Hi, we want a toy quadcopter that looks like a fighter jet, for next Christmas. Retailers keep asking for something that stands out on the shelf next to the plain four-armed ones. The buyers are parents of teenagers and beginners, flying in living rooms and in the garden on calm, dry days. It'll hit furniture, so no blade may stick out past the body seen from above, and it should survive a fall from table height (75 cm) onto carpet. No camera. It does need lights that show at dusk.

The gift tray takes 270 mm long, 170 mm wide and 45 mm high, standing on its wheels with propellers on. Ready to fly it must weigh under 60 g. I want 8 minutes of flight from a charge, and full thrust of at least 1.5 times its weight, so that it can do flips. Kids must be able to swap the battery without tools. The 2.4 GHz remote comes from our accessory range and should hold it at 100 m. The USB charging lead comes from that range too: the battery has to take its plug, five flat blades in a row at 2.00 mm pitch. The outer pairs are plus and minus, and the middle blade reads the cell's temperature.

Plan on 100,000 a year. It sells at about 40 euros, so it has to leave the factory for 11 or less, without the remote and lead. We're plastics moulders with a hand assembly line. Our tools only open and shut, no side slides, and I don't want soldering irons on the final line: whatever is soldered arrives there as a finished unit.

---

## What 60 g, a flip and eight minutes ask for

At the limit of 60 g the weight is 0.59 N, or 0.147 N a rotor. Thrust of 1.5 times that is 0.22 N a rotor. Eight minutes sets the cell: 3.7 V x 0.65 Ah = 2.4 Wh. With a fifth kept back to spare the cell, 1.92 Wh is left, and at an average of 14 W that lasts 8.2 minutes. A 500 mAh cell would last 6.3, or 7.9 if it were run right down.

For bumps I take 8 N on any one rotor hub, nearly 14 times the weight. Fitting or pulling off a propeller takes about the same force.

## Fitting four rotors into a delta

| Choice | Taken | Alternative, and why it loses |
|---|---|---|
| Rotor layout | Plus: one behind the cockpit, one ahead of the nozzles, one in each wing | X: with the battery between them, two 47.5 mm openings in a row on each side span about 87 mm at 50 mm from the centreline. This delta has 69 there |
| Body | Moulded foam over a small hard frame | ABS shell: about 10,000 mm² of net plan x 2 skins x 0.9 mm is 19 g before nose and duct walls. Everything but the body is about 47 g |
| Motors | Brushed, coreless, direct drive | Brushless: six switches a motor instead of one, which the 11 euros won't carry |
| Battery place | Flat under the middle | In the nose: about 20 g placed 100 mm forward moves the balance by 38 mm |

Front and rear rotors stand 101 mm apart and the wing rotors 82 mm. The wing rotors sit 5 mm lower, because the wing falls away from the spine. Opposite rotors turn the same way, so speeding up one pair steers in yaw.

The 42 mm propellers keep more than 2 mm from the walls of their openings. Thick places in the foam are cored from below, to a skin of about 3.3 mm in the wing. Each opening widens up and down from a waist near the wing's underside, where the mould parts.

A foam rim round each opening stands 2 mm above the blades. Without it the wing propellers' outboard tips would pass about 4 mm above the wing, and the front propeller's about 8 mm above the foam beside it, where a finger could reach them from the side.

The fins rise to 42 mm, 7 mm above the rear hub, so that they land first in a fall on the back. Fins of 34 mm would leave that to the hub, at 35 mm.

## A hollow frame without slides

Leads must run from each motor to the centre. A closed tubular arm would need a slide, and somebody to thread the wires. So the frame is two ABS shells that meet along the arms, and the motors, lamps, leads and board are laid into the open lower one.

The lower arm is a channel, 5.3 mm wide with 1.25 mm walls. It deepens at 6 degrees toward its root, which keeps the stress nearly even. At 20 mm from the rotor the section has about 19 mm⁴, so 8 N x 20 mm x 2.35 mm / 19 mm⁴ gives 20 MPa. ABS yields near 40, but the corners at the root raise the stress locally; by how much has still to be worked out.

Each motor pod has 0.9 mm walls round a 7 mm can. Three crush ribs in the lower cup start at 6.84 mm across and grip the can. Four ribs in the upper half centre it under a lip. A foam cushion below takes up cans from 16 to 16.5 mm long.

Two clips a pod join the shells. Their legs are 3.7 mm long and 0.95 mm thick and spring over 0.35 mm: 1.5 x 0.95 x 0.35 / 3.7² = 3.6 % strain. That suits one closing and few reopenings.

## What each rotor needs and gets

| | Thrust | Speed | Torque needed | Motor gives |
|---|---|---|---|---|
| Hover at 57 g | 0.14 N | 29,000 rpm | 0.61 mN m | 0.70 rated |
| Full throttle | 0.23 N | 37,000 rpm | 1.0 mN m | 1.0 peak |

Thrust goes with speed squared: 0.14 x (37/29)² = 0.23 N. Hovering at 60 g would take 0.64 mN m, still inside the rating. At full throttle there is no torque in reserve. The shaft runs in the motor's own two bushes; there is no gearing.

## A battery that can only leave downward

The pods stand in the way on all four sides, so the pack drops out of the belly. It has a sprung tab at each end, with barbs 0.6 mm deep on square ledges. Pinching the two lips below the belly frees it, and the same fingers pull it out. One cut corner stops it going in backwards. The cell is 12 mm thick, so the case stands 3 mm out of the bay; it still clears the floor by 4.4 mm, and the wing pods hang lower.

The charging lead fixes the connector, so the aircraft uses the same five blades. Full throttle draws 7.6 A; two blades a pole at 5 A each carry 10 A. The cell is rated 25C, or 16 A, and the protection board has a 10 A fuse. A thermistor on the cell's end feeds the middle blade.

The cell lies 4.3 mm behind the middle to offset the long nose. I estimate that the centre of mass still ends up 1.5 mm ahead of the centre of thrust. That costs 0.52 N x 1.5 mm / 50.5 mm = 0.02 N between front and rear rotor.

## Board, leads and button

The flight board lies above the battery, clamped between four posts and four screw bosses. Each arm carries two motor leads and two lamp leads, ending in one keyed four-pole plug, so the final line needs no soldering. No lead crosses a moving joint. The lamps sit at the inboard edges of the openings: blue front and rear, red in the wings.

The antenna, a quarter wave of wire, leaves the board box at once and is glued into a foam pocket, away from copper and cell. The power button is a tongue slit free in the foam spine, which presses a plunger onto the switch.

## Pieces, materials and what the tools ask

| Piece | Material | Process | What it asks of the shape |
|---|---|---|---|
| Airframe | Foam | Foamed in a two-plate mould, painted | Draft, cored thick parts |
| Upper and lower frame | ABS | Injection moulding | No undercuts; 3.5 degrees where the halves shut on each other |
| Propellers, two hands | PP | Injection moulding, hot tip on the hub | Blades 0.75 mm thick, so that they fill |
| Plunger | ABS | Injection moulding | Parts on its flange |
| Battery case and lid | ABS V0 | Injection moulding, welded together | Tabs that draw with the case |
| Motor cushions, barometer pad | Foam | Die cutting | Flat, round corners |
| Cell shield | Card | Die cutting | Flat |
| Flight and protection board | FR4 | Etched and populated in panels | Four and two copper layers |

At 100,000 a year every plastic piece earns its own mould. Motors, lamps, connectors, switch, thermistor, cell and four 1.4 x 5 screws are bought.

## Building it and getting back in

1. Stick the cushions into the lower frame, press in the motors, then place the lamps.
2. Lay in the finished flight board and plug in the four arms.
3. Snap on the upper frame with its barometer pad, and drive the four screws from inside the battery bay.
4. Drop in the plunger and glue on the airframe.
5. Press on the propellers and push in the finished battery.

A propeller pulls off by hand. For a motor, take out the battery, take off the propellers, undo the four screws and spring the eight clips; the lower frame then comes away downward. The antenna must first be freed from its glue.

## Check against the brief

Three tests hold up the release, since each may alter a mould: the timed flight, the falls and the test finger at the rims.

| Target | Verdict |
|---|---|
| 270 x 170 x 45 mm | Met: 240.5 x 152 x 42 |
| Under 60 g | Met on paper with a light bead foam, at about 53 g. Foam three times as dense brings it to 60 g or more, which misses, so the airframe has to be moulded light; to be weighed |
| 8 minutes | Not shown yet: keeping back a fifth takes a cell of at least 14 W x 8/60 h / 3.7 V / 0.8 = 0.63 Ah, and this one has 0.65, for 8.2 minutes. That is 3 % to spare on an estimated 14 W, which a timed flight at the final weight has to confirm; if it draws more, weight must come off or the cell must grow |
| Thrust 1.5 times weight | Enough on paper at 3.7 V, but barely at the weight limit: 4 x 0.23 N is 1.77 times 53 g, and 1.56 times 60 g. To be tested with the rims on, and on a nearly empty cell, which gives less; the motors have no torque left, so a shortfall has to come off the weight |
| Blades inside the outline | Met from above: 42 mm propellers inside closed 47.5 mm openings |
| Fall from 75 cm | In doubt on its back, where the rear arm can bend, and on its wheels, where the wing pods strike once the foam has given 3 mm; to be tested, and an arm that bends must be deepened |
| Battery swap without tools | Met; the pinch force is to be tested |
| Charging plug | Pitch and poles met: five blades at 2.00 mm, two a pole. Open: nothing in the battery stops the plug from going in turned round, which swaps plus and minus. The lid needs a key to suit the plug's housing, whose drawing I have to ask you for |
| 100 m range, lights at dusk | To be tested. The lamps shine upward, and their arms hide them from a pilot below; light downward isn't in the model yet and must be added |
| Open-and-shut tools, no soldering on the final line | Met |
| 11 euros | Not costed: parts, moulding and line time have to be added up before the moulds are ordered. Brushed motors, slide-free moulds and plugged arms serve it |

Weak spots, of which I accept only the last:

- A hard fall on the back can still bend the rear arm, if the foam fins give way by the 7 mm that they stand above its hub. Drop tests have to show whether they hold; the tray's 45 mm leave 3 mm to raise them.
- The rims are untried. Their height has to be tried with a test finger held level from the side, and their cost in weight and thrust measured. They may also hide some of the lamps' light from the side.
- Nothing is sealed; it must stay dry.

design.py (build123d, millimetres) builds the pieces and their assembly, and ends with product, the parts list, where each made piece names the folder of its shop programs. Its other words: bodies: what moves as one, the first standing still; joins: how the copies of a body hold; joints: a tree, each at 0 in the pose drawn; after: joints that move first; holds_by: the pair that keeps a setting, or hand, or load; lifted: off the floor for this move; stops: copies that meet at the end of a range; cables: drawn only; order: each copy with the way it comes from, and how far; show: about six seconds of the product at work; comes_out: pulls right out; limbs: a latch, tab or flap that bends as part of its piece; yearly: how many are made in a year; spec: the ratings, loads, sizes and flows of such a product; drives: what moves each axis; tools: tool points with their payload; balances: it walks, flies, swims or balances. Part 1 of 2:

FILE: design.py
"""Z100 jet-styled toy quadcopter: a foam airframe on a two-shell cross frame, with four direct-drive rotors.

X points to the nose and Y to the left wing; the origin is on the floor, midway between the front and rear rotors.
"""

import math
from functools import cache

from build123d import *


# ---- Rotor cross
LONG_ARM, WING_ARM, WING_X, WING_DROP = 50.5, 41, -2, 5
# x, y, how far the rotor stands below the front one, heading of its arm
ROTORS = {"front": (LONG_ARM, 0, 0, 0), "left": (WING_X, WING_ARM, WING_DROP, 90), "rear": (-LONG_ARM, 0, 0, 180), "right": (WING_X, -WING_ARM, WING_DROP, 270)}
CLOCKWISE, ANTICLOCKWISE = ("front", "rear"), ("left", "right")  # opposite rotors share a hand, so that it can steer in yaw

# ---- Airframe
FOAM_DRAFT, OPENING_D = 2, 47.5
RIM_TOP, RIM_W = 34.5, 2.5  # 2 above the blades; the wing openings' rims stand as much lower as their rotors
PARTING_LIFT, DUCT_DRAFT_L = 0.2, 20  # the mould parts just inside each widest line
DUCT_DRAW = 1.6  # leaves 3 of foam over the battery bay's ends
CANARD_ROOT, CANARD_TIP = (92, 10.4), (74, 27.8)
# left half of the plan: x, y, corner radius
PLAN = [(101, 8.6, 0), (*CANARD_ROOT, 14), (*CANARD_TIP, 6), (57.5, CANARD_TIP[1], 1), (13, 70, 0), (-21, 70, 0), (-44.5, 36, 1), (-48.5, 36, 1), (-64.5, 52.5, 3), (-88, 52.5, 5), (-81, 14, 0)]
WING_STATIONS = (0, 9, 12.5, 18, 25, 35, 50, 72)
# x: height of the upper surface at each of those stations; it sweeps up into the spine
WING_TOP = {-92: (25.8, 25.8, 25.8, 25.7, 25.3, 25.1, 24.8, 24),
            -70: (27, 27.2, 27.3, 27.3, 27, 26.5, 25, 23.5),
            -45: (28.6, 28.8, 28.7, 27.9, 27.4, 26.8, 25, 22.3),
            -20: (29, 30.1, 30.2, 28.4, 27.2, 26.3, 24.5, 22),
            5: (29, 30.1, 30.3, 28.4, 26.2, 24.6, 23.2, 22),
            30: (29, 30.1, 30, 27.7, 25.2, 23.5, 22.2, 21.7),
            55: (31, 29.8, 28, 25.6, 23.4, 22, 21.5, 21.5),
            75: (33, 28.8, 25.8, 23.4, 21.2, 20.6, 20.6, 20.6),
            98: (22, 20.8, 20.3, 20, 19.9, 19.9, 19.9, 19.9)}
# The canards begin at a panel line. x: y and z of their upper surface, from beyond the tip to where it has swept up into the fuselage's flank
CANARD_TOP = {57: ((31, 22.3), (24, 23.5), (18, 25.4), (13.5, 27.3), (10.5, 29.2), (8.6, 31.2), (6.6, 33.6)),
              68: ((31, 20.9), (24, 22.7), (18, 25), (13.5, 27), (10.5, 28.7), (8.6, 30.8), (6.4, 33.4)),
              78: ((31, 19.9), (24, 21.9), (18, 24.2), (13.5, 26.1), (10.4, 27.8), (8.6, 30.2), (6.5, 33.4)),
              88: ((31, 19.4), (24, 21.3), (18, 23.6), (13.5, 25.3), (10.3, 26.9), (8.6, 29.4), (6.8, 32.8)),
              97: ((31, 19.2), (24, 21), (18, 23.1), (13.5, 24.6), (10.1, 25.9), (8.6, 27.9), (7.1, 31)),
              106: ((31, 19), (24, 20.8), (18, 22.6), (13.5, 23.9), (9.8, 24.9), (8.2, 26.4), (6.8, 29))}
CANARD_X = min(CANARD_TOP)
# A canard's edge stays thin: x, y and z of its lower side along tip and leading edge, and the slope of the facets behind it
CANARD_EDGE, CANARD_FACET = ((60, CANARD_TIP[1], 17.6), (72, CANARD_TIP[1], 18.7), (75.5, 26.3, 19), (*CANARD_ROOT, 23.4)), 54
UNDERSIDE_Z, UNDERSIDE_TILT = 19, 1.3
SPINE_TOP, SPINE_HALF, SPINE_FOOT_HALF, SPINE_FOOT_Z = 32, 7, 10.5, 29.5
BELLY_Z, BELLY_ROOT_Z = 14.5, 20.8
BELLY_FLOOR = [(86, 4), (67, 17), (52, 23), (40, 24.5), (-25, 24), (-34, 18)]
BELLY_ROOT = [(90, 7), (71, 26.5), (56, 27), (42, 35), (-31, 34), (-44, 25)]
NOSE_X, NOSE_Z = 145, 21
# frames of the forward fuselage: x, half width, bottom, top
FUSELAGE = [(66, 10.8, 15.5, 35.8), (77, 10.4, 15.7, 36.2), (88, 10, 16, 37), (99, 9.6, 16.2, 36.8), (110, 9.2, 16.2, 34), (121, 8.4, 16, 30.4),
            (131, 7.2, 16.1, 27.9), (138, 5.4, 16.8, 25.8), (142.5, 3.4, 18.1, 23.8), (144.5, 1.5, 19.6, 22.2)]
FUSELAGE_FULLNESS, FUSELAGE_LEAN = 2.5, 0.06
CANOPY_X, CANOPY_HALF_L, CANOPY_HALF_W, CANOPY_RISE = 99, 16.5, 8, 0.7
NACELLE_Y, NACELLE_Z, NACELLE_D, NACELLE_FRONT, NACELLE_END = 11.4, 23.7, 15, -58, -84.5
NOZZLE_D, NOZZLE_END_D, NOZZLE_END, NOZZLE_PETALS = 13.4, 11.4, -95.5, 10
FIN_Y, FIN_BASE_Z, FIN_TOP_Z = 28.1, 24, 42  # higher than the rear hub, so that the fins land first
FIN_BASE, FIN_TOP = (-79.5, -44.5, 6.4), (-72.5, -61.5, 4.4)  # rear x, front x, thickness
MISSILE_Y, MISSILE_Z, MISSILE_D, MISSILE_TAIL, MISSILE_TIP, MISSILE_NOSE_L = 70, 20.3, 7.8, -25.5, 22, 5
VANE_REACH, VANE_T, VANE_TIP_X, VANE_ROOT_X = 6, 1.8, -15.5, -6
WHEEL_D, WHEEL_W, NOSE_WHEEL_X, MAIN_WHEEL_X, MAIN_WHEEL_Y = 14, 9.5, 98.5, -34.5, 27
LEG_BACK, LEG_Z = 8, 6
BUTTON_X, SYMBOL_D, SYMBOL_GAP = 5, 7.5, 3
BUTTON_SKIN, BUTTON_SKIN_D = 3.2, 13.6
GROOVE_W, GROOVE_DEPTH = 0.7, 0.5
# panel lines of the left half
PANEL_LINES = [
    [(-68.5, 50.5), (-81.5, 50.5), (-83.3, 48.5), (-78, 30.5), (-76.5, 20.5)],  # tailplane
    [(-54, 32), (-73.3, 32), (-76.3, 44.5), (-65.5, 44.5), (-57.8, 34)],
    [(-48.5, 32), (-64.3, 49)],
    [(-27.5, 32.3), (-39, 32.3), (-35, 48)],  # behind the wing opening
    [(-34, 45.5), (-26.8, 44.3), (-28, 35.5)],
    [(-30.3, 46.5), (-27, 60)],
    [(-26, 46.5), (-20, 65.5)],
    [(-14, 0), (-14, 14), (-22.5, 27), (-20.5, 29.5)],  # across the spine
    [(20.5, 0), (20.5, 13), (13, 24)],
    [(-8.5, 16.4), (-6.5, 13.3), (7.6, 13.3), (10.5, 16.4), (-7.4, 16.4)],  # hatch
    [(32.5, 21), (28, 30), (21, 38.5)],  # ahead of the wing opening
    [(33.2, 23.5), (38, 29), (31, 38.8), (22, 47.5)],
    [(33, 39.5), (33, 43.3), (16, 60.7), (16, 65.5)],
    [(20.5, 48.5), (26.5, 57.5)],
    [(10, 62.5), (12, 65.3)],
    [(-9.5, 62.5), (-9.5, 65.3)],
    [(CANARD_X, 22), (CANARD_X, 28.5)],  # behind the canard
    [(130.5, 0), (134, 3.2), (130.5, 5.3), (130.5, 8)],  # nose
]
# a wider channel runs from the front opening round a panel on each canard, and back
CANARD_CHANNEL, CHANNEL_W = [(63.5, 18.9), (67.6, 19.7), (73, 14.5), (74.6, 14.6), (76.4, 18.4), (80.4, 18.7), (87, 12.4), (79.2, 11.3), (78, 12.7), (69.5, 11.9)], 1.1
POCKET_PLAY = 0.3
# Thick parts are cored from below
SKIN = 3.3  # what stays under the wing's upper surface; the tailplanes are no thicker
TAIL_RELIEF = ((19, [(-100, 19), (-68, 19), (-56, 27), (-42, 33), (-42, 80), (-100, 80)]), (25, [(-99, 21), (-70, 21), (-61, 31), (-47, 36), (-47, 79), (-99, 79)]))  # z, outline
WING_CORINGS = [  # outlines of the left half
    [(13.5, 17.6), (29, 17.6), (35, 24.2), (44, 27.5), (35, 37), (25.5, 37), (21, 26)],
    [(-10, 12.5), (-10, 15), (-18, 18.7), (-23.7, 24.2), (-26, 21.2), (-33.5, 21.2), (-25.5, 12.5)],  # on the right it takes the antenna
    [(-39.5, 35), (-28.5, 35), (-28.8, 45), (-28, 52)],
]
# x, y, length, width at the belly, width and height of the roof
CORINGS = [(84, 0, 12, 14, 9, 32.5), (114.5, 0, 13, 12, 7, 27), (129, 0, 8.5, 8.5, 5, 24), (-79, NACELLE_Y, 8, 8.5, 6.5, 27), (-79, -NACELLE_Y, 8, 8.5, 6.5, 27),
           (-13.5, 0, 15, 17, 13, 28.8), (17.5, 0, 7, 17, 13, 28.8)]

# ---- Frame: pods and arms, about the front rotor's axis with +X outboard
WALL, DRAFT, CUP_DRAFT, BORE_DRAFT, PLAY = 1.1, 1, 0.75, 0.55, 0.1
SHUT_OFF_DRAFT = 3.5  # on faces along which a mould's halves shut on each other
SEAM_Z, POD_TOP, POD_BOTTOM = 21, 27.5, 8
POD_D, POD_WALL, FOOT_R, ARM_W = 9.1, 0.9, 1.3, 5.3  # the thinnest wall that the moulds fill, round a 7 mm can
POD_BORE_D, LIP_T, LIP_HOLE_D, CUP_FLOOR_Z = POD_D - 2 * POD_WALL, 1, 4.5, 9.1
MOTOR_GRIP, CUP_RIB_W, CUP_RIB_L = 0.16, 1.4, 6  # three crush ribs in the cup grip the can
MOTOR_PLAY, GRIP_L = 0.04, 2.4  # four ribs in the upper pod centre it
VENT_W, VENT_DEPTH, VENT_R = 3.2, 3.2, 1
VENT_HEADING = {"front": 0, "left": -90, "rear": 0, "right": 90}
ARM_TOP, ARM_BOTTOM, ARM_R, ARM_BLEND_R = 23.3, 18.4, 1.7, 2
ARM_SLOPE, ARM_WALL = 6, 1.25  # the lower half carries the arm; it deepens toward its root, where the bending is greatest
CUP_REACH, CUP_BACK_R = 5.3, 2.6  # the cup is a little egg-shaped under its arm, where the motor's leads come up inside it
CLIP_FROM_ROTOR, CLIP_SLOT = 9.5, 1.05  # pinches the motor's two leads
LOOP_W, LOOP_LEG_W, LOOP_ABOVE, LOOP_BELOW, LOOP_BAR = 4.4, 1.3, 1.3, 4.7, 1  # a small clip on each side of a pod
LOOP_T, LOOP_GAP = 1.05, 0.1  # how far it stands out, and off the cup: its legs are as thin as the mould fills
POD_BARB, POD_BARB_W, POD_BARB_L, POD_BARB_PLAY = 0.35, 1.2, 1.6, 0.15
LAMP_FROM_ROTOR, LAMP_D, LAMP_DOME_H, LAMP_BORE_D = 21.5, 1.9, 1.3, 2.1
LAMP_BASE_L, LAMP_BASE_W, LAMP_BASE_H = 2.5, 2, 1.4  # subminiature LED 2520
PIP_D, PIP_H, PIP_FROM_ROTOR = 1.2, 0.3, 12  # a pip under each anticlockwise blade, and under the arm that it belongs on

# ---- Frame: centre, inside the airframe
BOX_L, BOX_W, BOX_R, BOX_TOP = 44, 28, 3, 26.7
ROOF_WINDOWS = [(-13, 0, 11, 9), (15, 0, 8, 11), (0, 8.5, 24, 5), (-5.5, -8.5, 13, 5)]  # x, y, length, width
RISER_REACH, RISER_TOP, CHEEK_TOP, BUTTRESS_W = 15.2, 22, 23.4, 9.6
BAY_L, BAY_W, BAY_BOTTOM, BAY_PLAY, DECK_T = 44.4, 25.8, 7.5, 0.2, 1.2
BAY_SIDE_L, BAY_SIDE_Z, BAY_LEAD_IN = 35, 10.2, 0.4  # the side walls end higher than the corners
PORCH_REACH, PORCH_W, PORCH_WALL = 24.9, 18.4, 1.9  # each end of the bay stands out round a tab of the battery
NOTCH_W, NOTCH_TOP, NOTCH_R = 7, 11.5, 2  # the tab's lip stands out through it
DECK_Z = SEAM_Z - DECK_T
POST_X, POST_Y, POST_D = 16.5, 9.3, 5
BOSS_D, BOSS_SHOULDER_D = 2.9, 4.4
SCREW_D, SCREW_L, SCREW_HEAD_D, SCREW_HEAD_H, SCREW_SEAT_Z, PILOT_D = 1.4, 5, 2.7, 1.16, 21.5, 1.1
DECK_VENTS, DECK_VENT_W = ((-14.5, 7), (11, 5)), 11  # x, length
GUIDE_XS, GUIDE_L, GUIDE_TOP, PEG_Y = (-8, 11), 4, 22, 3.3  # ribs and pegs that centre the upper frame
STUD_X, STUD_D = 6.5, 1.6  # backs the board up under the button
SPRUE_D, UPPER_SPRUE_AT, LOWER_SPRUE_AT = 3, (-3.5, 0), (6, 11.2)  # the sprues' stubs
POSTS = [(sx * POST_X, sy * POST_Y) for sx in (1, -1) for sy in (1, -1)]

# ---- Motor: coreless 716 with a 1 mm shaft
MOTOR_D, MOTOR_L, SHAFT_D, SHAFT_OUT = 7, 16, 1, 6.2
MOTOR_Z = POD_TOP - LIP_T
CUSHION_L, CUSHION_W, CUSHION_T, CUSHION_X = 3, 4, 2, 1.3  # squeezed to 1.4 under a can 16 long, and to 0.9 under one of 16.5

# ---- Propeller
PROP_D, HUB_D, HUB_H, HUB_Z, DOME_FLAT_D, DIMPLE_D = 42, 7.6, 7, 28, 2.8, 0.8
HUB_WALL, HUB_CORE_D, HUB_ROOM_H, PROP_BORE_D, PROP_GRIP = 0.8, 3, 4.4, 1.15, 0.06
PROP_BORE_L = MOTOR_Z + SHAFT_OUT - HUB_Z
BLADE_T, BLADE_LAND = 0.75, 0.5  # the thinnest that the mould fills
# radius, width ahead of the axis, width behind it, height of the leading edge, blade angle
BLADE = [(2.4, 2.1, 2.1, 3.4, 31), (5.5, 2.5, 3.7, 3.7, 28), (8.5, 2.8, 4.9, 3.9, 23), (12, 2.7, 4.5, 4, 17.5), (15.5, 2.3, 3.4, 4, 13.5), (18.5, 1.8, 2.2, 4, 11.5), (PROP_D / 2, 1.2, 1.2, 4, 10)]
BLADE_CAMBER = 0.05

# ---- Flight board and what stands on it
BOARD_L, BOARD_W, BOARD_T, BOARD_R, BOARD_Z = 41, 24.6, 0.8, 2, 22.8
BOARD_TOP = BOARD_Z + BOARD_T
LEAD_NOTCH_W, LEAD_NOTCH_DEPTH, SIDE_NOTCH_DEPTH = 2 * (PEG_Y + PLAY) + WALL, 1.4, 0.7
SOCKETS = {"front": (12.3, 0), "left": (WING_X, 7.3), "rear": (-14.5, 0), "right": (WING_X, -7.3)}
SOCKET_W, SOCKET_BACK, SOCKET_FRONT, SOCKET_H, SOCKET_PITCH = 6.6, -2, 2.3, 1.4, 1.2  # JST ACH, four poles
PLUG_W, PLUG_BACK, PLUG_FRONT, PLUG_H, PLUG_GRIP = 5.4, -1.2, 1.9, 1.1, 0.06
HEADER_X, HEADER_Y, HEADER_PINS, HEADER_PITCH, PIN_W, PIN_HOLE_D = 17.2, 1, 5, 2, 0.5, 0.8  # 2.00 mm battery blade connector
HEADER_L, HEADER_W, HEADER_H, CONTACT_W, CONTACT_L = 3.6, 10.4, 2.8, 2.6, 4.4
PIN_ROW = [(k - (HEADER_PINS - 1) / 2) * HEADER_PITCH for k in range(HEADER_PINS)]
SWITCH_L, SWITCH_W, SWITCH_BASE_H, SWITCH_H, SWITCH_CAP_D, SWITCH_TRAVEL = 3, 2.5, 1.2, 1.6, 1.5, 0.25  # Omron B3U, which travels 0.05 to 0.35
PLUNGER_Z = BOARD_TOP + SWITCH_H
PLUNGER_D, PLUNGER_FLANGE_D, PLUNGER_FLANGE_T, PLUNGER_FLANGE_Z = 3, 9, 1.2, BOX_TOP + 0.4
PLUNGER_TOP = SPINE_TOP - BUTTON_SKIN - PLAY
BARO_AT, PAD_W, PAD_R, PAD_T = (5.5, -7.5), 5, 1, 1.5
ANTENNA_AT, ANTENNA_HOLE_D, ANTENNA_SLOT = (-11.5, -11), 0.5, 1.2
ANTENNA_GLUED_AT, ANTENNA_END = (-27.5, -18.5, 24.6), (-32, -20.4, 19)

# ---- Battery module
CASE_L, CASE_W, CASE_R, CASE_BOTTOM, CASE_KEY = 41.4, 22.8, 1.2, 4.4, 2.2  # it stands out below the bay
CASE_WALL, LID_T, LID_RIM, LID_SINK = 0.95, 1, 0.6, 0.4
OVERTRAVEL = 0.15  # it can be pushed this much past its ledges, so that the barbs spring in
LID_Z = DECK_Z - OVERTRAVEL - LID_T
CASE_TOP, CASE_FLOOR = LID_Z + LID_SINK, CASE_BOTTOM + CASE_WALL
LATCH_W, LATCH_GAP, LATCH_ROOT_Z, LATCH_SWING = 15, 1.1, CASE_TOP - 1, 6  # a sprung tab at each end, which narrows downward
LATCH_BARB, LATCH_BARB_Y, LATCH_RAMP, CATCH_Z = 0.6, 4.8, 2.2, 9.2  # its barbs lie on square ledges in the bay
GRIP_W, GRIP_REACH, GRIP_Z = 6.2, 25.8, 7.7  # the lip by which it is pinched and pulled, at the tab's lower end
LEDGE_X = PORCH_REACH - PORCH_WALL
# pouch cell 122030, in a room of 30.8 x 20.6 x 13.3 for its tolerance and swelling; it lies aft to balance the nose
CELL_L, CELL_W, CELL_T, CELL_X, CELL_PLAY = 30, 20, 12, -4.3, 0.45
CELL_END = CELL_X + CELL_L / 2
TAB_Y, TAB_W, TAB_L, TAB_T = 3.25, 3, 3.2, 0.15
SHIELD_W, SHIELD_H, SHIELD_T, SHIELD_R = 17, 3.5, 0.25, 0.5
GUARD_L, GUARD_W, GUARD_X, GUARD_KEY, GUARD_RIB_T, GUARD_RIB_L = 8.4, 20.4, 15.3, 1.5, 1, 1.5
JACK_L, JACK_H = 4.6, 4.8  # the blade connector's socket
GUARD_Z = LID_Z - JACK_H - BOARD_T
GUARD_TOP = GUARD_Z + BOARD_T
BEAD_T, BEAD_W, BEAD_H, BEAD_Z = 0.8, 2.6, 1.6, 11  # the thermistor, on the cell's end
BEAD_HOLE_X, BEAD_HOLE_PITCH, BEAD_HOLE_D = 13.4, 1.9, 0.7
LEAD_D, LAMP_LEAD_D, BEAD_LEAD_D = 0.55, 0.5, 0.3

UNDERSIDE = Plane.XY.offset(UNDERSIDE_Z).rotated((0, UNDERSIDE_TILT, 0))
FROM_BELOW = (Align.CENTER, Align.CENTER, Align.MIN)
FROM_ABOVE = (Align.CENTER, Align.CENTER, Align.MAX)


def level(z):
    return Plane.XY.offset(z)


def lean(height, angle=BORE_DRAFT):
    """How far a drafted wall leans over that height."""
    return height * math.tan(math.radians(angle))


def shut_off(height):
    """How far a face leans over that height where a mould's halves shut on each other."""
    return lean(height, SHUT_OFF_DRAFT)


def arm_place(name):
    x, y, drop, heading = ROTORS[name]
    return Pos(x, y, -drop) * Rot(0, 0, heading)


def arm_reach(name, along, across):
    """From a rotor to a wall of the centre that lies at x = along for the long arms and at y = across for the wing arms."""
    return LONG_ARM - along if name in CLOCKWISE else WING_ARM - across


def both_sides(half):
    """An outline from the corners of its left half."""
    return [(x, y) for x, y, *_ in half] + [(x, -y) for x, y, *_ in half[::-1]]


def ribbed_bore(z, length, mouth_d, grip_d, ribs=3, rib_heading=0, rib_draft=0):
    """A drafted bore, upward or (with a negative length) downward, that clears its shaft but for flat ribs."""
    with BuildPart() as bore:
        with BuildSketch(level(z)):
            Circle(mouth_d / 2)
        extrude(amount=length, taper=BORE_DRAFT)
        with BuildSketch(level(z)):
            RegularPolygon(grip_d / 2, ribs, major_radius=False, rotation=rib_heading + 180 / ribs)
        extrude(amount=length, taper=rib_draft, mode=Mode.INTERSECT)
    return bore.part


def keyed_plan(z, length, width, radius, key):
    """A rectangle whose front left corner is cut off, so that the battery goes in one way round only."""
    with BuildSketch(level(z)) as plan:
        Rectangle(length, width)
        fillet([v for v in plan.vertices() if v.X < 0 or v.Y < 0], radius)
        chamfer([v for v in plan.vertices() if v.X > 0 and v.Y > 0], key)
    return plan.sketch


def pack_plan(z, inset):
    """The battery module's plan, that much inside its case's rim."""
    return keyed_plan(z, CASE_L - 2 * inset, CASE_W - 2 * inset, max(CASE_R - inset, CASE_R / 2), CASE_KEY - inset * (2 - math.sqrt(2)))


# ---------------------------------------------------------------- airframe

@cache
def wing_camber(sunk=0):
    """All that lies under the wing's upper surface, or under a surface that much lower."""
    span = [-y for y in WING_STATIONS[:0:-1]] + list(WING_STATIONS)
    ribs = []
    for x, tops in WING_TOP.items():
        points = [Vector(x, y, z - sunk) for y, z in zip(span, tops[:0:-1] + tops)]
        corners = [points[-1], Vector(x, span[-1], BAY_BOTTOM), Vector(x, span[0], BAY_BOTTOM), points[0]]
        ribs.append(Wire([Edge.make_spline(points, parameters=span), *map(Edge.make_line, corners, corners[1:])]))
    return Solid.make_loft(ribs)


@cache
def canard_camber(sunk=0):
    """All that lies under both canards' upper surfaces, or under surfaces that much lower."""
    ribs = []
    for x, top in CANARD_TOP.items():
        left, right = ([Vector(x, side * y, z - sunk) for y, z in top] for side in (1, -1))
        floor = [left[0], Vector(x, left[0].Y, BAY_BOTTOM), Vector(x, right[0].Y, BAY_BOTTOM), right[0]]
        steps = [math.dist(top_point, CANARD_TOP[CANARD_X][0]) for top_point in CANARD_TOP[CANARD_X]]
        ribs.append(Wire([*(Edge.make_spline(half, parameters=steps) for half in (left, right)), Edge.make_line(left[-1], right[-1]), *map(Edge.make_line, floor, floor[1:])]))
    return Solid.make_loft(ribs)


@cache
def camber(sunk=0):
    """Wing and canards together."""
    return wing_camber(sunk).split(Plane.YZ.offset(CANARD_X), Keep.BOTTOM) + canard_camber(sunk)


@cache
def spine(sunk=0):
    """The crowned ridge between the front and rear openings."""
    shoulder = SPINE_TOP - 0.3
    with BuildPart() as ridge:
        with BuildSketch(Plane.YZ.shift_origin((0, 0, -sunk))):
            with BuildLine():
                ThreePointArc((-SPINE_HALF, shoulder), (0, SPINE_TOP), (SPINE_HALF, shoulder))
                Polyline((SPINE_HALF, shoulder), (SPINE_FOOT_HALF, SPINE_FOOT_Z), (SPINE_FOOT_HALF, BOX_TOP - 1),
                         (-SPINE_FOOT_HALF, BOX_TOP - 1), (-SPINE_FOOT_HALF, SPINE_FOOT_Z), (-SPINE_HALF, shoulder))
            make_face()
        extrude(amount=LONG_ARM - OPENING_D / 3, both=True)
    return ridge.part


@cache
def fuselage(grown=0):
    """The nose, lofted through its frames; grown makes it that much fuller all round, and leaves off its tip."""
    frames, count = [], 20
    for x, half, bottom, top in FUSELAGE[:-1] if grown else FUSELAGE:
        points = []
        for k in range(count):
            across, up = math.sin(k * math.tau / count), -math.cos(k * math.tau / count)
            high = (top - NOSE_Z if up > 0 else NOSE_Z - bottom) + grown
            reach = (abs(across) ** FUSELAGE_FULLNESS + abs(up) ** FUSELAGE_FULLNESS) ** (-1 / FUSELAGE_FULLNESS)
            points.append(Vector(x, (half + grown) * across * reach * (1 - FUSELAGE_LEAN * abs(up)), NOSE_Z + high * up * reach))
        frames.append(Wire([Edge.make_spline(points, periodic=True, parameters=list(range(count + 1)))]))
    return Solid.make_loft(frames if grown else [*frames, Vertex(NOSE_X, 0, NOSE_Z)])


@cache
def canopy():
    with BuildPart() as hood:
        for z, inset in ((SPINE_FOOT_Z - 2, 0), (SPINE_TOP + 8, 1)):
            with BuildSketch(level(z)):
                with Locations((CANOPY_X, 0)):
                    Ellipse(CANOPY_HALF_L - inset, CANOPY_HALF_W - inset)
        loft()
        add(fuselage(CANOPY_RISE), mode=Mode.INTERSECT)
    return hood.part


@cache
def engine():
    """Nacelle and petalled nozzle about the X axis."""
    with BuildPart() as pod:
        with BuildSketch(Plane.XZ) as half:
            Polygon((NACELLE_FRONT, 0), (NACELLE_FRONT, -NACELLE_D / 2), (NACELLE_END, -NACELLE_D / 2), (NACELLE_END, -NOZZLE_D / 2),
                    (NOZZLE_END, -NOZZLE_END_D / 2), (NOZZLE_END, 0), align=None)
            fillet([v for v in half.vertices() if v.X < NACELLE_FRONT and -v.Y in (NACELLE_D / 2, NOZZLE_END_D / 2)], 0.6)
        revolve(axis=Axis.X)
        root, end = Vector(NACELLE_END - 0.3, NOZZLE_D / 2 + 0.15, 0), Vector(NOZZLE_END - 1, NOZZLE_END_D / 2 + 0.05, 0)
        seam = Solid.make_cylinder(0.5, (end - root).length, Plane(root, z_dir=end - root))
        add([Rot((k + 0.5) * 360 / NOZZLE_PETALS, 0, 0) * seam for k in range(NOZZLE_PETALS)], mode=Mode.SUBTRACT)
    return pod.part


@cache
def missile():
    """Wingtip missile about the X axis, with a vane above and one outboard."""
    r, shoulder, vane_end = MISSILE_D / 2, MISSILE_TIP - MISSILE_NOSE_L, MISSILE_TAIL + 0.8
    with BuildPart() as rail:
        with BuildSketch(Plane.XY.rotated((-90, 0, 0))):
            with BuildLine():
                Polyline((shoulder, r), (MISSILE_TAIL + 0.6, r), (MISSILE_TAIL, r - 0.6), (MISSILE_TAIL, 0), (MISSILE_TIP, 0))
                EllipticalCenterArc((shoulder, 0), MISSILE_NOSE_L, r, start_angle=0, arc_size=90)
            make_face()
        revolve(axis=Axis.X)
        for turn in (0, 90):
            with BuildSketch(Plane.XY.rotated((turn, 0, 0))) as vane:
                Polygon((vane_end, r / 2), (VANE_ROOT_X, r / 2), (VANE_TIP_X, VANE_REACH), (vane_end, VANE_REACH), align=None)
                fillet(vane.vertices().group_by(Axis.Y)[-1], 1)
            extrude(amount=VANE_T / 2, both=True)
    return rail.part


@cache
def wheel():
    """Dummy wheel on its leg, standing on the floor at the origin."""
    r, slope, top = WHEEL_D / 2, math.tan(math.radians(FOAM_DRAFT)), BELLY_ROOT_Z + 1
    rear = (-math.sqrt(r ** 2 - (r - LEG_Z) ** 2), LEG_Z)
    front = (math.sqrt(r ** 2 - (r - LEG_Z - 0.5) ** 2), LEG_Z + 0.5)
    with BuildPart() as gear:
        with BuildSketch(Plane.XZ):
            with BuildLine():
                ThreePointArc(rear, (0, 0), front)
                Polyline(front, (r + (top - r) * slope, top), (-LEG_BACK - (top - LEG_Z) * slope, top), (-LEG_BACK, LEG_Z), rear)
            make_face()
        extrude(amount=WHEEL_W, both=True)
        with BuildSketch(Plane.YZ):
            Polygon(*both_sides([(-1, WHEEL_W / 2 - r * slope), (top, WHEEL_W / 2 + (top - r) * slope)]), align=None, rotation=90)
        extrude(amount=WHEEL_D, both=True, mode=Mode.INTERSECT)
    return gear.part


def stroke(path, width=GROOVE_W):
    """A strip along a path, mitred at its corners."""
    points = [Vector(p) for p in path]
    normals = [(b - a).normalized().rotate(Axis.Z, 90) for a, b in zip(points, points[1:])]
    mitres = [(a + b) * (width / 2 / (1 + a.dot(b))) for a, b in zip(normals[:1] + normals, normals + normals[-1:])]
    return Face(Wire.make_polygon([p - m for p, m in zip(points, mitres)] + [p + m for p, m in zip(points, mitres)][::-1]))


@cache
def button_ring():
    """The ring of the power symbol. It goes right through the skin and frees a tongue, which works the switch under 2 to 4 N"""
    with BuildSketch(level(BOX_TOP + 1)) as ring:
        with Locations((BUTTON_X, 0)):
            Circle(SYMBOL_D / 2 + GROOVE_W / 2)
            Circle(SYMBOL_D / 2 - GROOVE_W / 2, mode=Mode.SUBTRACT)
            Rectangle(SYMBOL_D, SYMBOL_GAP, align=(Align.MIN, Align.CENTER), mode=Mode.SUBTRACT)
    with BuildPart() as slit:
        extrude(ring.sketch, amount=SPINE_TOP - BOX_TOP)
    return slit.part


@cache
def panel_grooves():
    """Panel lines and the power symbol's bar, sunk evenly into the skin."""
    with BuildSketch(level(BELLY_ROOT_Z)) as lines:
        for half in PANEL_LINES:
            right = [(x, -y) for x, y in half]
            for path in [right[:0:-1] + half] if half[0][1] == 0 else [half, right]:
                add(stroke(path))
        for side in (1, -1):
            add(stroke([(x, side * y) for x, y in CANARD_CHANNEL], CHANNEL_W))
        with Locations((BUTTON_X, 0)):
            Rectangle(SYMBOL_D / 2 + 0.5, GROOVE_W, align=(Align.MIN, Align.CENTER))
    with BuildPart() as grooves:
        extrude(lines.sketch, amount=SPINE_TOP - BELLY_ROOT_Z + 1, dir=(0, 0, 1))
        for under in (camber(GROOVE_DEPTH), spine(GROOVE_DEPTH), fuselage(-GROOVE_DEPTH)):
            add(under, mode=Mode.SUBTRACT)
    return grooves.part


@cache
def canard_reliefs(raised=0):
    """The room under both canards' edges: facets rise to each stretch of edge, and run on level outside it."""
    deep, reach, flare = 10, 5.5, 1
    rooms = []
    for start, end in zip(CANARD_EDGE, CANARD_EDGE[1:]):
        before, after = flare, 2 * reach + flare if end is CANARD_EDGE[-1] else flare  # the last stretch runs on into the fuselage
        along = (Vector(end) - Vector(start)).normalized()
        out = Vector(0, 0, 1).cross(along).normalized()
        outlines = []
        for drop, grown, behind in ((deep, flare, deep / math.tan(math.radians(CANARD_FACET))), (0, 0, 0)):
            first, last = Vector(start) - along * (before + grown), Vector(end) + along * (after + grown)
            corners = (first - out * behind, last - out * behind, last + out * (reach + grown), first + out * (reach + grown))
            outlines.append(Wire.make_polygon([p + Vector(0, 0, raised - drop) for p in corners]))
        rooms.append(Solid.make_loft(outlines, ruled=True))
    return rooms + [room.mirror(Plane.XZ) for room in rooms]


@cache
def tail_relief(raised=0):
    """The room under the tailplanes, whose undersides follow their tops."""
    with BuildPart() as relief:
        for side in (1, -1):
            for z, outline in TAIL_RELIEF:
                with BuildSketch(level(z)):
                    Polygon(*[(x, side * y) for x, y in outline[::side]], align=None)
            loft(ruled=True)
        add(wing_camber(SKIN - raised), mode=Mode.INTERSECT)
    return relief.part


@cache
def rotor_rims():
    """Discs on the wing's upper surface, of which the openings leave a rim that keeps fingers off the blades."""
    radius, height = OPENING_D / 2 + RIM_W, RIM_TOP - UNDERSIDE_Z
    with BuildPart() as rims:
        for x, y, drop, _ in ROTORS.values():
            with Locations((x, y, RIM_TOP - drop)):
                Cone(radius + lean(height, FOAM_DRAFT), radius, height, align=FROM_ABOVE)
        add(camber(2 * GROOVE_DEPTH), mode=Mode.SUBTRACT)
    return rims.part


@cache
def airframe_skin():
    """The jet's outside, before its openings and pockets."""
    with BuildPart() as jet:
        # wing, canards and tailplane
        with BuildSketch(level(BELLY_Z + 2)) as plan:
            Polygon(*both_sides(PLAN), align=None)
            for x, y, radius in PLAN:
                if radius:
                    fillet([v for v in plan.vertices() if math.dist((v.X, abs(v.Y)), (x, y)) < 0.01], radius)
        extrude(amount=SPINE_TOP - BELLY_Z + 1, taper=FOAM_DRAFT)
        add(camber(), mode=Mode.INTERSECT)
        split(bisect_by=UNDERSIDE)
        for relief in (tail_relief(), *canard_reliefs()):
            add(relief, mode=Mode.SUBTRACT)
        add(spine())
        # belly
        for z, half in ((BELLY_Z, BELLY_FLOOR), (BELLY_ROOT_Z, BELLY_ROOT)):
            with BuildSketch(level(z)):
                Polygon(*both_sides(half), align=None)
        loft(ruled=True)
        add(fuselage())
        add(panel_grooves(), mode=Mode.SUBTRACT)
        add(canopy())
        add(rotor_rims())
        add(Pos(NOSE_WHEEL_X, 0) * wheel())
        for side, rail in ((1, missile()), (-1, missile().mirror(Plane.XZ))):
            add(Pos(0, side * NACELLE_Y, NACELLE_Z) * engine())
            add(Pos(0, side * MISSILE_Y, MISSILE_Z) * rail)
            add(Pos(MAIN_WHEEL_X, side * MAIN_WHEEL_Y) * wheel())
            # stub fin
            for z, (rear, front, thick) in ((FIN_BASE_Z, FIN_BASE), (FIN_TOP_Z, FIN_TOP)):
                with BuildSketch(level(z)):
                    with Locations(((rear + front) / 2, side * FIN_Y)):
                        RectangleRounded(front - rear, thick, 0.6)
            loft(ruled=True)
    return jet.part


@cache
def rotor_openings():
    """The four ducts. Each widens up and down from a waist just over the wing's underside, where the mould parts.

    Under the blades the front and rear ducts draw in a little on their inboard side, so that their walls run smoothly past the battery bay's ends.
    """
    waist = UNDERSIDE.offset(PARTING_LIFT)
    with BuildPart() as ducts:
        for name, (x, y, _, heading) in ROTORS.items():
            centre = Axis((x, y, 0), (0, 0, 1)).intersect(waist)
            for rise in (-DUCT_DRAFT_L, 0, DUCT_DRAFT_L):
                radius = OPENING_D / 2 + lean(abs(rise), FOAM_DRAFT / 2)
                drawn_in = DUCT_DRAW if name in CLOCKWISE and rise <= 0 else 0
                with BuildSketch(waist.shift_origin(centre).moved(Pos(0, 0, rise))):
                    with Locations(Rot(0, 0, heading) * Pos(drawn_in / 2, 0)):
                        Ellipse(radius, radius - drawn_in / 2, rotation=90)
            loft(ruled=True)
    return ducts.part


@cache
def frame_pocket():
    """Room for the frame, open below. Only the arms pass through the ducts' walls, each in a slot."""
    play, cheeks = 2 * POCKET_PLAY, ARM_W + 2 * (PLAY + WALL)
    with BuildPart() as pocket:
        # board box (its roof is the glue face), battery bay, its ends, their cheeks, risers, their cheeks
        for x, length, width, radius, roof in ((0, BOX_L + play, BOX_W + play, BOX_R, BOX_TOP),
                                               (0, BAY_L + play, BAY_W + play, 2, SEAM_Z + POCKET_PLAY),
                                               (0, 2 * PORCH_REACH + play, PORCH_W + play, 1, SEAM_Z + POCKET_PLAY),
                                               (0, 2 * (PORCH_REACH - PLAY) + play, cheeks + play, 0.5, CHEEK_TOP + POCKET_PLAY),
                                               (WING_X, ARM_W + play, 2 * RISER_REACH + play, 0.5, RISER_TOP + RISER_REACH - BOX_W / 2 + POCKET_PLAY),
                                               (WING_X, BUTTRESS_W + play, 2 * RISER_REACH + play + PLAY, 0.5, SEAM_Z + POCKET_PLAY)):
            with BuildSketch(level(roof)):
                with Locations((x, 0)):
                    RectangleRounded(length, width, radius)
            extrude(amount=BELLY_Z - 5 - roof, taper=-FOAM_DRAFT / 2)
        # slots for the arms
        for x, length, width, roof in ((0, 2 * (LONG_ARM + DUCT_DRAW) - OPENING_D + 2, ARM_W + POCKET_PLAY, ARM_TOP + POCKET_PLAY),
                                       (WING_X, ARM_W + POCKET_PLAY, 2 * WING_ARM - OPENING_D + 2, SEAM_Z)):
            with BuildSketch(level(roof)):
                with Locations((x, 0)):
                    Rectangle(length, width)
            extrude(amount=BELLY_Z - 5 - roof, taper=-SHUT_OFF_DRAFT)
        # room for the plunger, and for the sprue's stub
        with Locations((BUTTON_X, 0, BOX_TOP)):
            Cone(BUTTON_SKIN_D / 2, BUTTON_SKIN_D / 2 - 0.2, SPINE_TOP - BUTTON_SKIN - BOX_TOP, align=FROM_BELOW)
        with Locations((*UPPER_SPRUE_AT, BOX_TOP)):
            Cone(SPRUE_D / 2 + 0.5, SPRUE_D / 2 + 0.3, POD_TOP - BOX_TOP + 2 * POCKET_PLAY, align=FROM_BELOW)
    return pocket.part


@cache
def corings():
    with BuildPart() as cores:
        for outline in WING_CORINGS:
            with BuildSketch(level(BELLY_Z - 0.5)):
                Polygon(*outline, align=None)
            extrude(amount=SPINE_TOP - BELLY_Z, taper=FOAM_DRAFT / 2)
        mirror(about=Plane.XZ)
        add(wing_camber(SKIN), mode=Mode.INTERSECT)
        for x, y, length, width, roof_width, roof in CORINGS:
            for z, along, across in ((BELLY_Z - 0.5, length + 1, width), (roof, length, roof_width)):
                with BuildSketch(level(z)):
                    with Locations((x, y)):
                        RectangleRounded(along, across, 2)
            loft(ruled=True)
    return cores.part


def make_airframe():
    with BuildPart() as airframe:
        add(airframe_skin())
        for room in (rotor_openings(), frame_pocket(), corings(), button_ring()):
            add(room, mode=Mode.SUBTRACT)
    return airframe.part


# ---------------------------------------------------------------- frame

def arm_edge(side, distance):
    """Height of an arm's top (side 1) or underside (side -1), that far inboard of its rotor."""
    return ARM_TOP if side > 0 else ARM_BOTTOM - lean(distance - POD_D / 2, ARM_SLOPE)


def arm_bar(inset, side, start, end):
    """The upper (side 1) or lower (side -1) half of an arm between two distances inboard of the rotor; with an inset, the room in it."""
    half = ARM_W / 2 - inset
    with BuildPart() as bar:
        for distance in (start, end):
            far = arm_edge(side, distance) - side * inset
            narrow = half - lean(abs(far - SEAM_Z), DRAFT)
            with BuildSketch(Plane.YZ.offset(-distance)) as section:
                Polygon((-half, SEAM_Z), (half, SEAM_Z), (narrow, far), (-narrow, far), align=None)
                fillet([v for v in section.vertices() if abs(v.Y - far) < 0.01], ARM_R - inset)
        loft(ruled=True)
    return bar.part


def loop_window(z):
    """Half the width between a clip's legs at that height."""
    return LOOP_W / 2 - LOOP_LEG_W + shut_off(z - SEAM_Z)


@cache
def latch_loop():
    """A clip that hugs the pod's +X side, hangs over the seam and springs over the cup's barb; the lead-in at its foot also takes a fingernail."""
    r, slant = POD_D / 2, lean(LOOP_BELOW)
    foot, bar, top = SEAM_Z - LOOP_BELOW, SEAM_Z - LOOP_BELOW + LOOP_BAR, SEAM_Z + LOOP_ABOVE
    inner, outer = r + LOOP_GAP, r + LOOP_T
    with BuildPart() as loop:
        with BuildSketch(Plane.XZ):
            Polygon((r - 0.3, SEAM_Z), (r + PLAY / 2, SEAM_Z), (inner, bar), (inner + 0.02, foot + 0.35), (inner + 0.2, foot), (outer - slant, foot),
                    (outer, SEAM_Z), (outer - slant / 2, top - LOOP_T), (r - 0.3, top + 0.3), align=None)
        revolve(axis=Axis.Z)
        with BuildSketch(Plane.YZ):
            Polygon(*both_sides([(foot, LOOP_W / 2 - slant), (SEAM_Z, LOOP_W / 2), (POD_TOP, LOOP_W / 2 - 2 * slant)]), align=None, rotation=90)
            Polygon(*both_sides([(z, loop_window(z)) for z in (bar, POD_TOP)]), align=None, rotation=90, mode=Mode.SUBTRACT)
        extrude(amount=POD_D, mode=Mode.INTERSECT)
    return loop.part


@cache
def pod_vent():
    """A round-bottomed notch in the +X side of a pod's top, by which rotor wash reaches the can."""
    with BuildPart() as vent:
        with BuildSketch(Plane.YZ.offset(LIP_HOLE_D / 4)) as notch:
            Polygon(*both_sides([(POD_TOP - VENT_DEPTH, VENT_W / 2 - shut_off(VENT_DEPTH)), (POD_TOP, VENT_W / 2)]), align=None, rotation=90)
            fillet(notch.vertices().group_by(Axis.Y)[0], VENT_R)
        extrude(amount=POD_D / 2)
    return vent.part


def pod_top(vent_heading):
    """Upper half of a pod, with its vent and two clips."""
    with BuildPart() as pod:
        with BuildSketch(level(SEAM_Z)):
            Circle(POD_D / 2)
        extrude(amount=POD_TOP - SEAM_Z, taper=BORE_DRAFT)
        fillet(pod.edges().sort_by(Axis.Z)[-1], 0.7)
        add(pod_vent(), rotation=(0, 0, vent_heading), mode=Mode.SUBTRACT)
        with PolarLocations(0, 2, start_angle=90):
            add(latch_loop())
    return pod.part


@cache
def motor_seat():
    """The bore whose four ribs centre a 7 mm can, with their lead-in, and the hole in the lip."""
    mouth, ribs = POD_BORE_D / 2, MOTOR_Z - GRIP_L
    narrow = mouth - lean(ribs - SEAM_Z)
    with BuildPart() as bore:
        with BuildSketch(Plane.XZ):
            Polygon((0, SEAM_Z), (mouth + 0.2, SEAM_Z), (mouth, SEAM_Z + 0.3), (narrow, ribs), (MOTOR_D / 2, ribs + 0.5), (LIP_HOLE_D / 2, ribs + 0.5),
                    (LIP_HOLE_D / 2, POD_TOP), (0, POD_TOP), align=None)
        revolve(axis=Axis.Z)
        add(ribbed_bore(ribs, GRIP_L, 2 * narrow, MOTOR_D + MOTOR_PLAY, 4, 45))
    return bore.part


def riser_side(inset):
    """A riser seen along the fuselage, with +X outboard of the centre; with an inset, the room in it."""
    foot, inner, outer = SEAM_Z - WING_DROP, BAY_W / 2 + PLAY - inset, RISER_REACH - inset
    top = RISER_TOP - inset / 2
    with BuildSketch(Plane.XZ) as side:
        Polygon((inner + lean(WING_DROP), foot), (outer, foot), (outer - lean(top - foot), top), (inner, top + outer - inner), (inner, SEAM_Z), align=None)
    return side.sketch


@cache
def riser():
    """A channel, open inboard, that covers a wing arm's leads where they climb to the board."""
    half = ARM_W / 2
    with BuildPart() as channel:
        extrude(riser_side(0), amount=half, both=True)
        with BuildSketch(Plane.YZ):
            Polygon(*both_sides([(SEAM_Z - WING_DROP, half - lean(WING_DROP)), (SEAM_Z, half), (BOX_TOP, half - lean(BOX_TOP - SEAM_Z))]), align=None, rotation=90)
        extrude(amount=BOX_W, mode=Mode.INTERSECT)
    return channel.part


@cache
def riser_room():
    half, roof = ARM_W / 2 - WALL, BOX_TOP - WALL
    with BuildPart() as room:
        extrude(riser_side(WALL), amount=half, both=True)
        with BuildSketch(Plane.YZ):
            Polygon(*both_sides([(SEAM_Z - WING_DROP, half), (roof, half - lean(roof - SEAM_Z + WING_DROP))]), align=None, rotation=90)
        extrude(amount=BOX_W, mode=Mode.INTERSECT)
    return room.part

def make_upper_frame():
    roof = BOX_TOP - WALL
    with BuildPart() as frame:
        # board box, with the sprue's stub
        with BuildSketch(level(SEAM_Z)):
            RectangleRounded(BOX_L, BOX_W, BOX_R)
        extrude(amount=BOX_TOP - SEAM_Z, taper=DRAFT)
        fillet(frame.edges().group_by(Axis.Z)[-1], 1.5 * WALL)
        with Locations((*UPPER_SPRUE_AT, BOX_TOP)):
            Cone(SPRUE_D / 2 + 0.1, SPRUE_D / 2, POD_TOP - BOX_TOP, align=FROM_BELOW)
        # arms and pods
        with Locations((WING_X, 0)):
            with PolarLocations(0, 2, start_angle=90):
                add(riser())
        for name in ROTORS:
            add(arm_place(name) * pod_top(VENT_HEADING[name]))
            add(arm_place(name) * arm_bar(0, 1, POD_D / 4, arm_reach(name, BOX_L / 2 - WALL / 2, RISER_REACH - WALL / 2)))
        # hollow
        with BuildPart(mode=Mode.SUBTRACT) as room:
            with BuildSketch(level(SEAM_Z)):
                RectangleRounded(BOX_L - 2 * WALL, BOX_W - 2 * WALL, BOX_R - WALL)
            extrude(amount=roof - SEAM_Z, taper=DRAFT)
            fillet(room.edges().group_by(Axis.Z)[-1], WALL / 2)
        with Locations((WING_X, 0)):
            with PolarLocations(0, 2, start_angle=90):
                add(riser_room(), mode=Mode.SUBTRACT)
        for name in ROTORS:
            add(arm_place(name) * motor_seat(), mode=Mode.SUBTRACT)
            add(arm_place(name) * arm_bar(WALL, 1, POD_D / 2, arm_reach(name, BOX_L / 2 - 2 * WALL, RISER_REACH - 1.5 * WALL)), mode=Mode.SUBTRACT)
            with Locations(arm_place(name) * Pos(-LAMP_FROM_ROTOR, 0, ARM_TOP)):
                Cylinder(LAMP_BORE_D / 2, 3 * WALL, mode=Mode.SUBTRACT)
        # windows, the plunger's hole and the antenna's notch
        with BuildSketch(level(roof)):
            for x, y, length, width in ROOF_WINDOWS:
                with Locations((x, y)):
                    RectangleRounded(length, width, 2)
        extrude(amount=WALL, mode=Mode.SUBTRACT)
        with Locations((BUTTON_X, 0, BOX_TOP)):
            Hole(PLUNGER_D / 2 + PLAY, WALL)
        with Locations((ANTENNA_AT[0], -BOX_W / 2, SEAM_Z)):
            Box(ANTENNA_SLOT, 3 * WALL, ANTENNA_SLOT, align=FROM_BELOW, mode=Mode.SUBTRACT)
        # screw bosses: each passes through the board and clamps it on a post with its shoulder
        with Locations(*[(x, y, BOARD_Z + PLAY) for x, y in POSTS]):
            Cone(BOSS_D / 2 - 0.04, BOSS_D / 2, roof - BOARD_Z - PLAY, align=FROM_BELOW)
        chamfer([e for e in frame.edges().filter_by(GeomType.CIRCLE) if abs(e.center().Z - BOARD_Z - PLAY) < 0.01 and BOSS_D / 3 < e.radius < BOSS_D / 2], 0.3)
        with Locations(*[(x, y, BOARD_TOP) for x, y in POSTS]):
            Cone(BOSS_SHOULDER_D / 2, BOSS_SHOULDER_D / 2 + 0.05, roof - BOARD_TOP, align=FROM_BELOW)
        with Locations(*[(x, y, BOARD_Z) for x, y in POSTS]):
            Cone(PILOT_D / 2 + 0.025, PILOT_D / 2 - 0.025, BOX_TOP - BOARD_Z, align=FROM_BELOW, mode=Mode.SUBTRACT)
    return frame.part


def cup_plan(z, inset):
    """A cup's outline, or that much inside it: round, and drawn out to a smaller round on the inboard side."""
    big, small, apart = POD_D / 2 - inset, CUP_BACK_R - inset, CUP_REACH - CUP_BACK_R
    cos = (big - small) / apart
    sin = math.sqrt(1 - cos ** 2)
    on_big, on_small = ([(x - r * cos, side * r * sin) for side in (1, -1)] for x, r in ((0, big), (-apart, small)))
    with BuildSketch(level(z)) as plan:
        with BuildLine():
            ThreePointArc(on_big[0], (big, 0), on_big[1])
            ThreePointArc(on_small[0], (-apart - small, 0), on_small[1])
            for ends in zip(on_big, on_small):
                Line(*ends)
        make_face()
    return plan.sketch


@cache
def pod_cup():
    """Lower half of a pod: a smooth cup with a closed round foot, a barb for each clip and a blend into the arm."""
    r, catch = POD_D / 2, SEAM_Z - LOOP_BELOW + LOOP_BAR + POD_BARB_PLAY
    tip = r + LOOP_GAP + POD_BARB
    with BuildPart() as cup:
        extrude(cup_plan(SEAM_Z, 0), amount=POD_BOTTOM - SEAM_Z, taper=CUP_DRAFT)
        fillet(cup.edges().group_by(Axis.Z)[0], FOOT_R)
        with BuildPart():
            with BuildSketch(Plane.XZ):
                Polygon((r - 0.3, catch), (tip, catch), (tip, catch + 0.3), (r - 0.1, catch + POD_BARB_L), (r - 0.3, catch + POD_BARB_L), align=None)
            revolve(axis=Axis.Z)
            Box(POD_BARB_W, 2 * POD_D, SEAM_Z, align=FROM_BELOW, mode=Mode.INTERSECT)
        with BuildSketch(Plane.XZ):
            with BuildLine():
                on_arm = (-CUP_REACH - ARM_BLEND_R, arm_edge(-1, CUP_REACH + ARM_BLEND_R) + 0.1)
                on_cup = (0.4 - CUP_REACH, ARM_BOTTOM - ARM_BLEND_R - 0.5)
                RadiusArc(on_arm, on_cup, 1.5 * ARM_BLEND_R)
                Polyline(on_cup, (-r, on_cup[1]), (-r, ARM_BOTTOM + 0.5), (on_arm[0], ARM_BOTTOM + 0.5), on_arm)
            make_face()
        extrude(amount=ARM_W / 2 - ARM_R, both=True)
    return cup.part


@cache
def cup_room():
    """Room for the motor and its leads; three ribs with a lead-in grip the can"""
    mouth, grip, tail = POD_BORE_D / 2, MOTOR_D / 2 - MOTOR_GRIP / 2, MOTOR_Z - MOTOR_L
    ribs = tail + CUP_RIB_L
    with BuildPart() as room:
        extrude(cup_plan(SEAM_Z, POD_WALL), amount=CUP_FLOOR_Z - SEAM_Z, taper=CUP_DRAFT)
        with Locations((0, 0, SEAM_Z)):
            Cone(mouth - 0.1, mouth + 0.2, 0.45, align=FROM_ABOVE)
        with BuildPart(mode=Mode.SUBTRACT):
            with BuildSketch(Plane.XZ):
                Polygon((grip - lean(tail - CUP_FLOOR_Z), CUP_FLOOR_Z), (mouth, CUP_FLOOR_Z), (mouth, ribs + 1), (grip + lean(CUP_RIB_L), ribs), align=None)
            revolve(axis=Axis.Z)
            with BuildSketch(level(CUP_FLOOR_Z)):
                with PolarLocations(mouth, 3):
                    Rectangle(2 * POD_WALL, CUP_RIB_W)
            extrude(amount=SEAM_Z - CUP_FLOOR_Z, taper=DRAFT, mode=Mode.INTERSECT)
    return room.part


@cache
def arm_room(name):
    """The channel in a lower arm. Two clips hold the motor's leads down in it, and the inner one is the lamp's seat."""
    end, floor = arm_reach(name, PORCH_REACH, BAY_W / 2), BAY_SIDE_Z
    with BuildPart() as room:
        add(arm_bar(ARM_WALL, -1, LIP_HOLE_D / 2, end))
        split(bisect_by=Plane((-end, 0, SEAM_Z), z_dir=(1, 0, lean(1, DRAFT))))
        with BuildPart(mode=Mode.SUBTRACT):
            for distance, length in ((CLIP_FROM_ROTOR, WALL), (LAMP_FROM_ROTOR - 0.4, LAMP_BASE_L + 1)):
                with BuildSketch(level(SEAM_Z)):
                    with Locations((-distance, 0)):
                        Rectangle(length, ARM_W)
                extrude(amount=floor - SEAM_Z, taper=-BORE_DRAFT)
            with BuildSketch(Plane.YZ):
                Polygon(*both_sides([(floor, CLIP_SLOT / 2 - lean(SEAM_Z - floor)), (SEAM_Z - 0.3, CLIP_SLOT / 2), (SEAM_Z, CLIP_SLOT / 2 + 0.3)]), align=None, rotation=90)
            extrude(amount=LONG_ARM, both=True, mode=Mode.SUBTRACT)
        with Locations((-LAMP_FROM_ROTOR - PLAY, 0, ARM_TOP - WALL - LAMP_BASE_H)):
            Box(LAMP_BASE_L + 3 * PLAY, LAMP_BASE_W + PLAY, LAMP_BASE_H, align=FROM_BELOW)
        if name in CLOCKWISE:
            # a ramp leads up onto the deck
            with BuildSketch(Plane.XZ):
                Polygon((0.05 - end, SEAM_Z - WALL), (0.05 - end, SEAM_Z), (-end - 3, SEAM_Z), align=None)
            extrude(amount=ARM_W / 2 - ARM_WALL - PLAY / 2, both=True)
    return room.part


@cache
def wing_buttress():
    """Two cheeks on the bay's wall carry a wing arm up to the deck, with the riser between them; +X is outboard of the centre."""
    inner, foot = BAY_W / 2 - WALL / 2, arm_edge(-1, WING_ARM - BAY_W / 2) - WING_DROP - 0.2
    with BuildPart() as buttress:
        with BuildSketch(level(SEAM_Z)):
            with Locations((inner, 0)):
                Rectangle(RISER_REACH + PLAY - inner, BUTTRESS_W, align=(Align.MIN, Align.CENTER))
        extrude(amount=foot - SEAM_Z, taper=BORE_DRAFT)
        fillet(buttress.edges().group_by(Axis.Z)[0].filter_by(Axis.X), ARM_R)
    return buttress.part


@cache
def riser_slot():
    """The room between a buttress's cheeks."""
    with BuildPart() as slot:
        with BuildSketch(level(SEAM_Z - WING_DROP)):
            with Locations((BAY_W / 2, 0)):
                Rectangle(ARM_W, ARM_W + 2 * PLAY, align=(Align.MIN, Align.CENTER))
        extrude(amount=WING_DROP, taper=-SHUT_OFF_DRAFT)
    return slot.part


@cache
def barb_grooves():
    """Four grooves down the bay's ends, open through the deck; their floors are the ledges that the battery's barbs lie on."""
    inner, outer = LATCH_BARB_Y - BAY_PLAY, latch_half(CATCH_Z) + BAY_PLAY
    near, far = LEDGE_X - 0.5, LEDGE_X + LATCH_BARB + PLAY
    with BuildPart() as grooves:
        for sx in (1, -1):
            for sy in (1, -1):
                for z in (CATCH_Z, SEAM_Z):
                    wider, deeper = shut_off(z - CATCH_Z), lean(z - CATCH_Z)
                    with BuildSketch(level(z)):
                        with Locations((sx * (near - wider + far + deeper) / 2, sy * (inner + outer) / 2)):
                            Rectangle(far + deeper - near + wider, outer - inner + 2 * wider)
                loft(ruled=True)
    return grooves.part
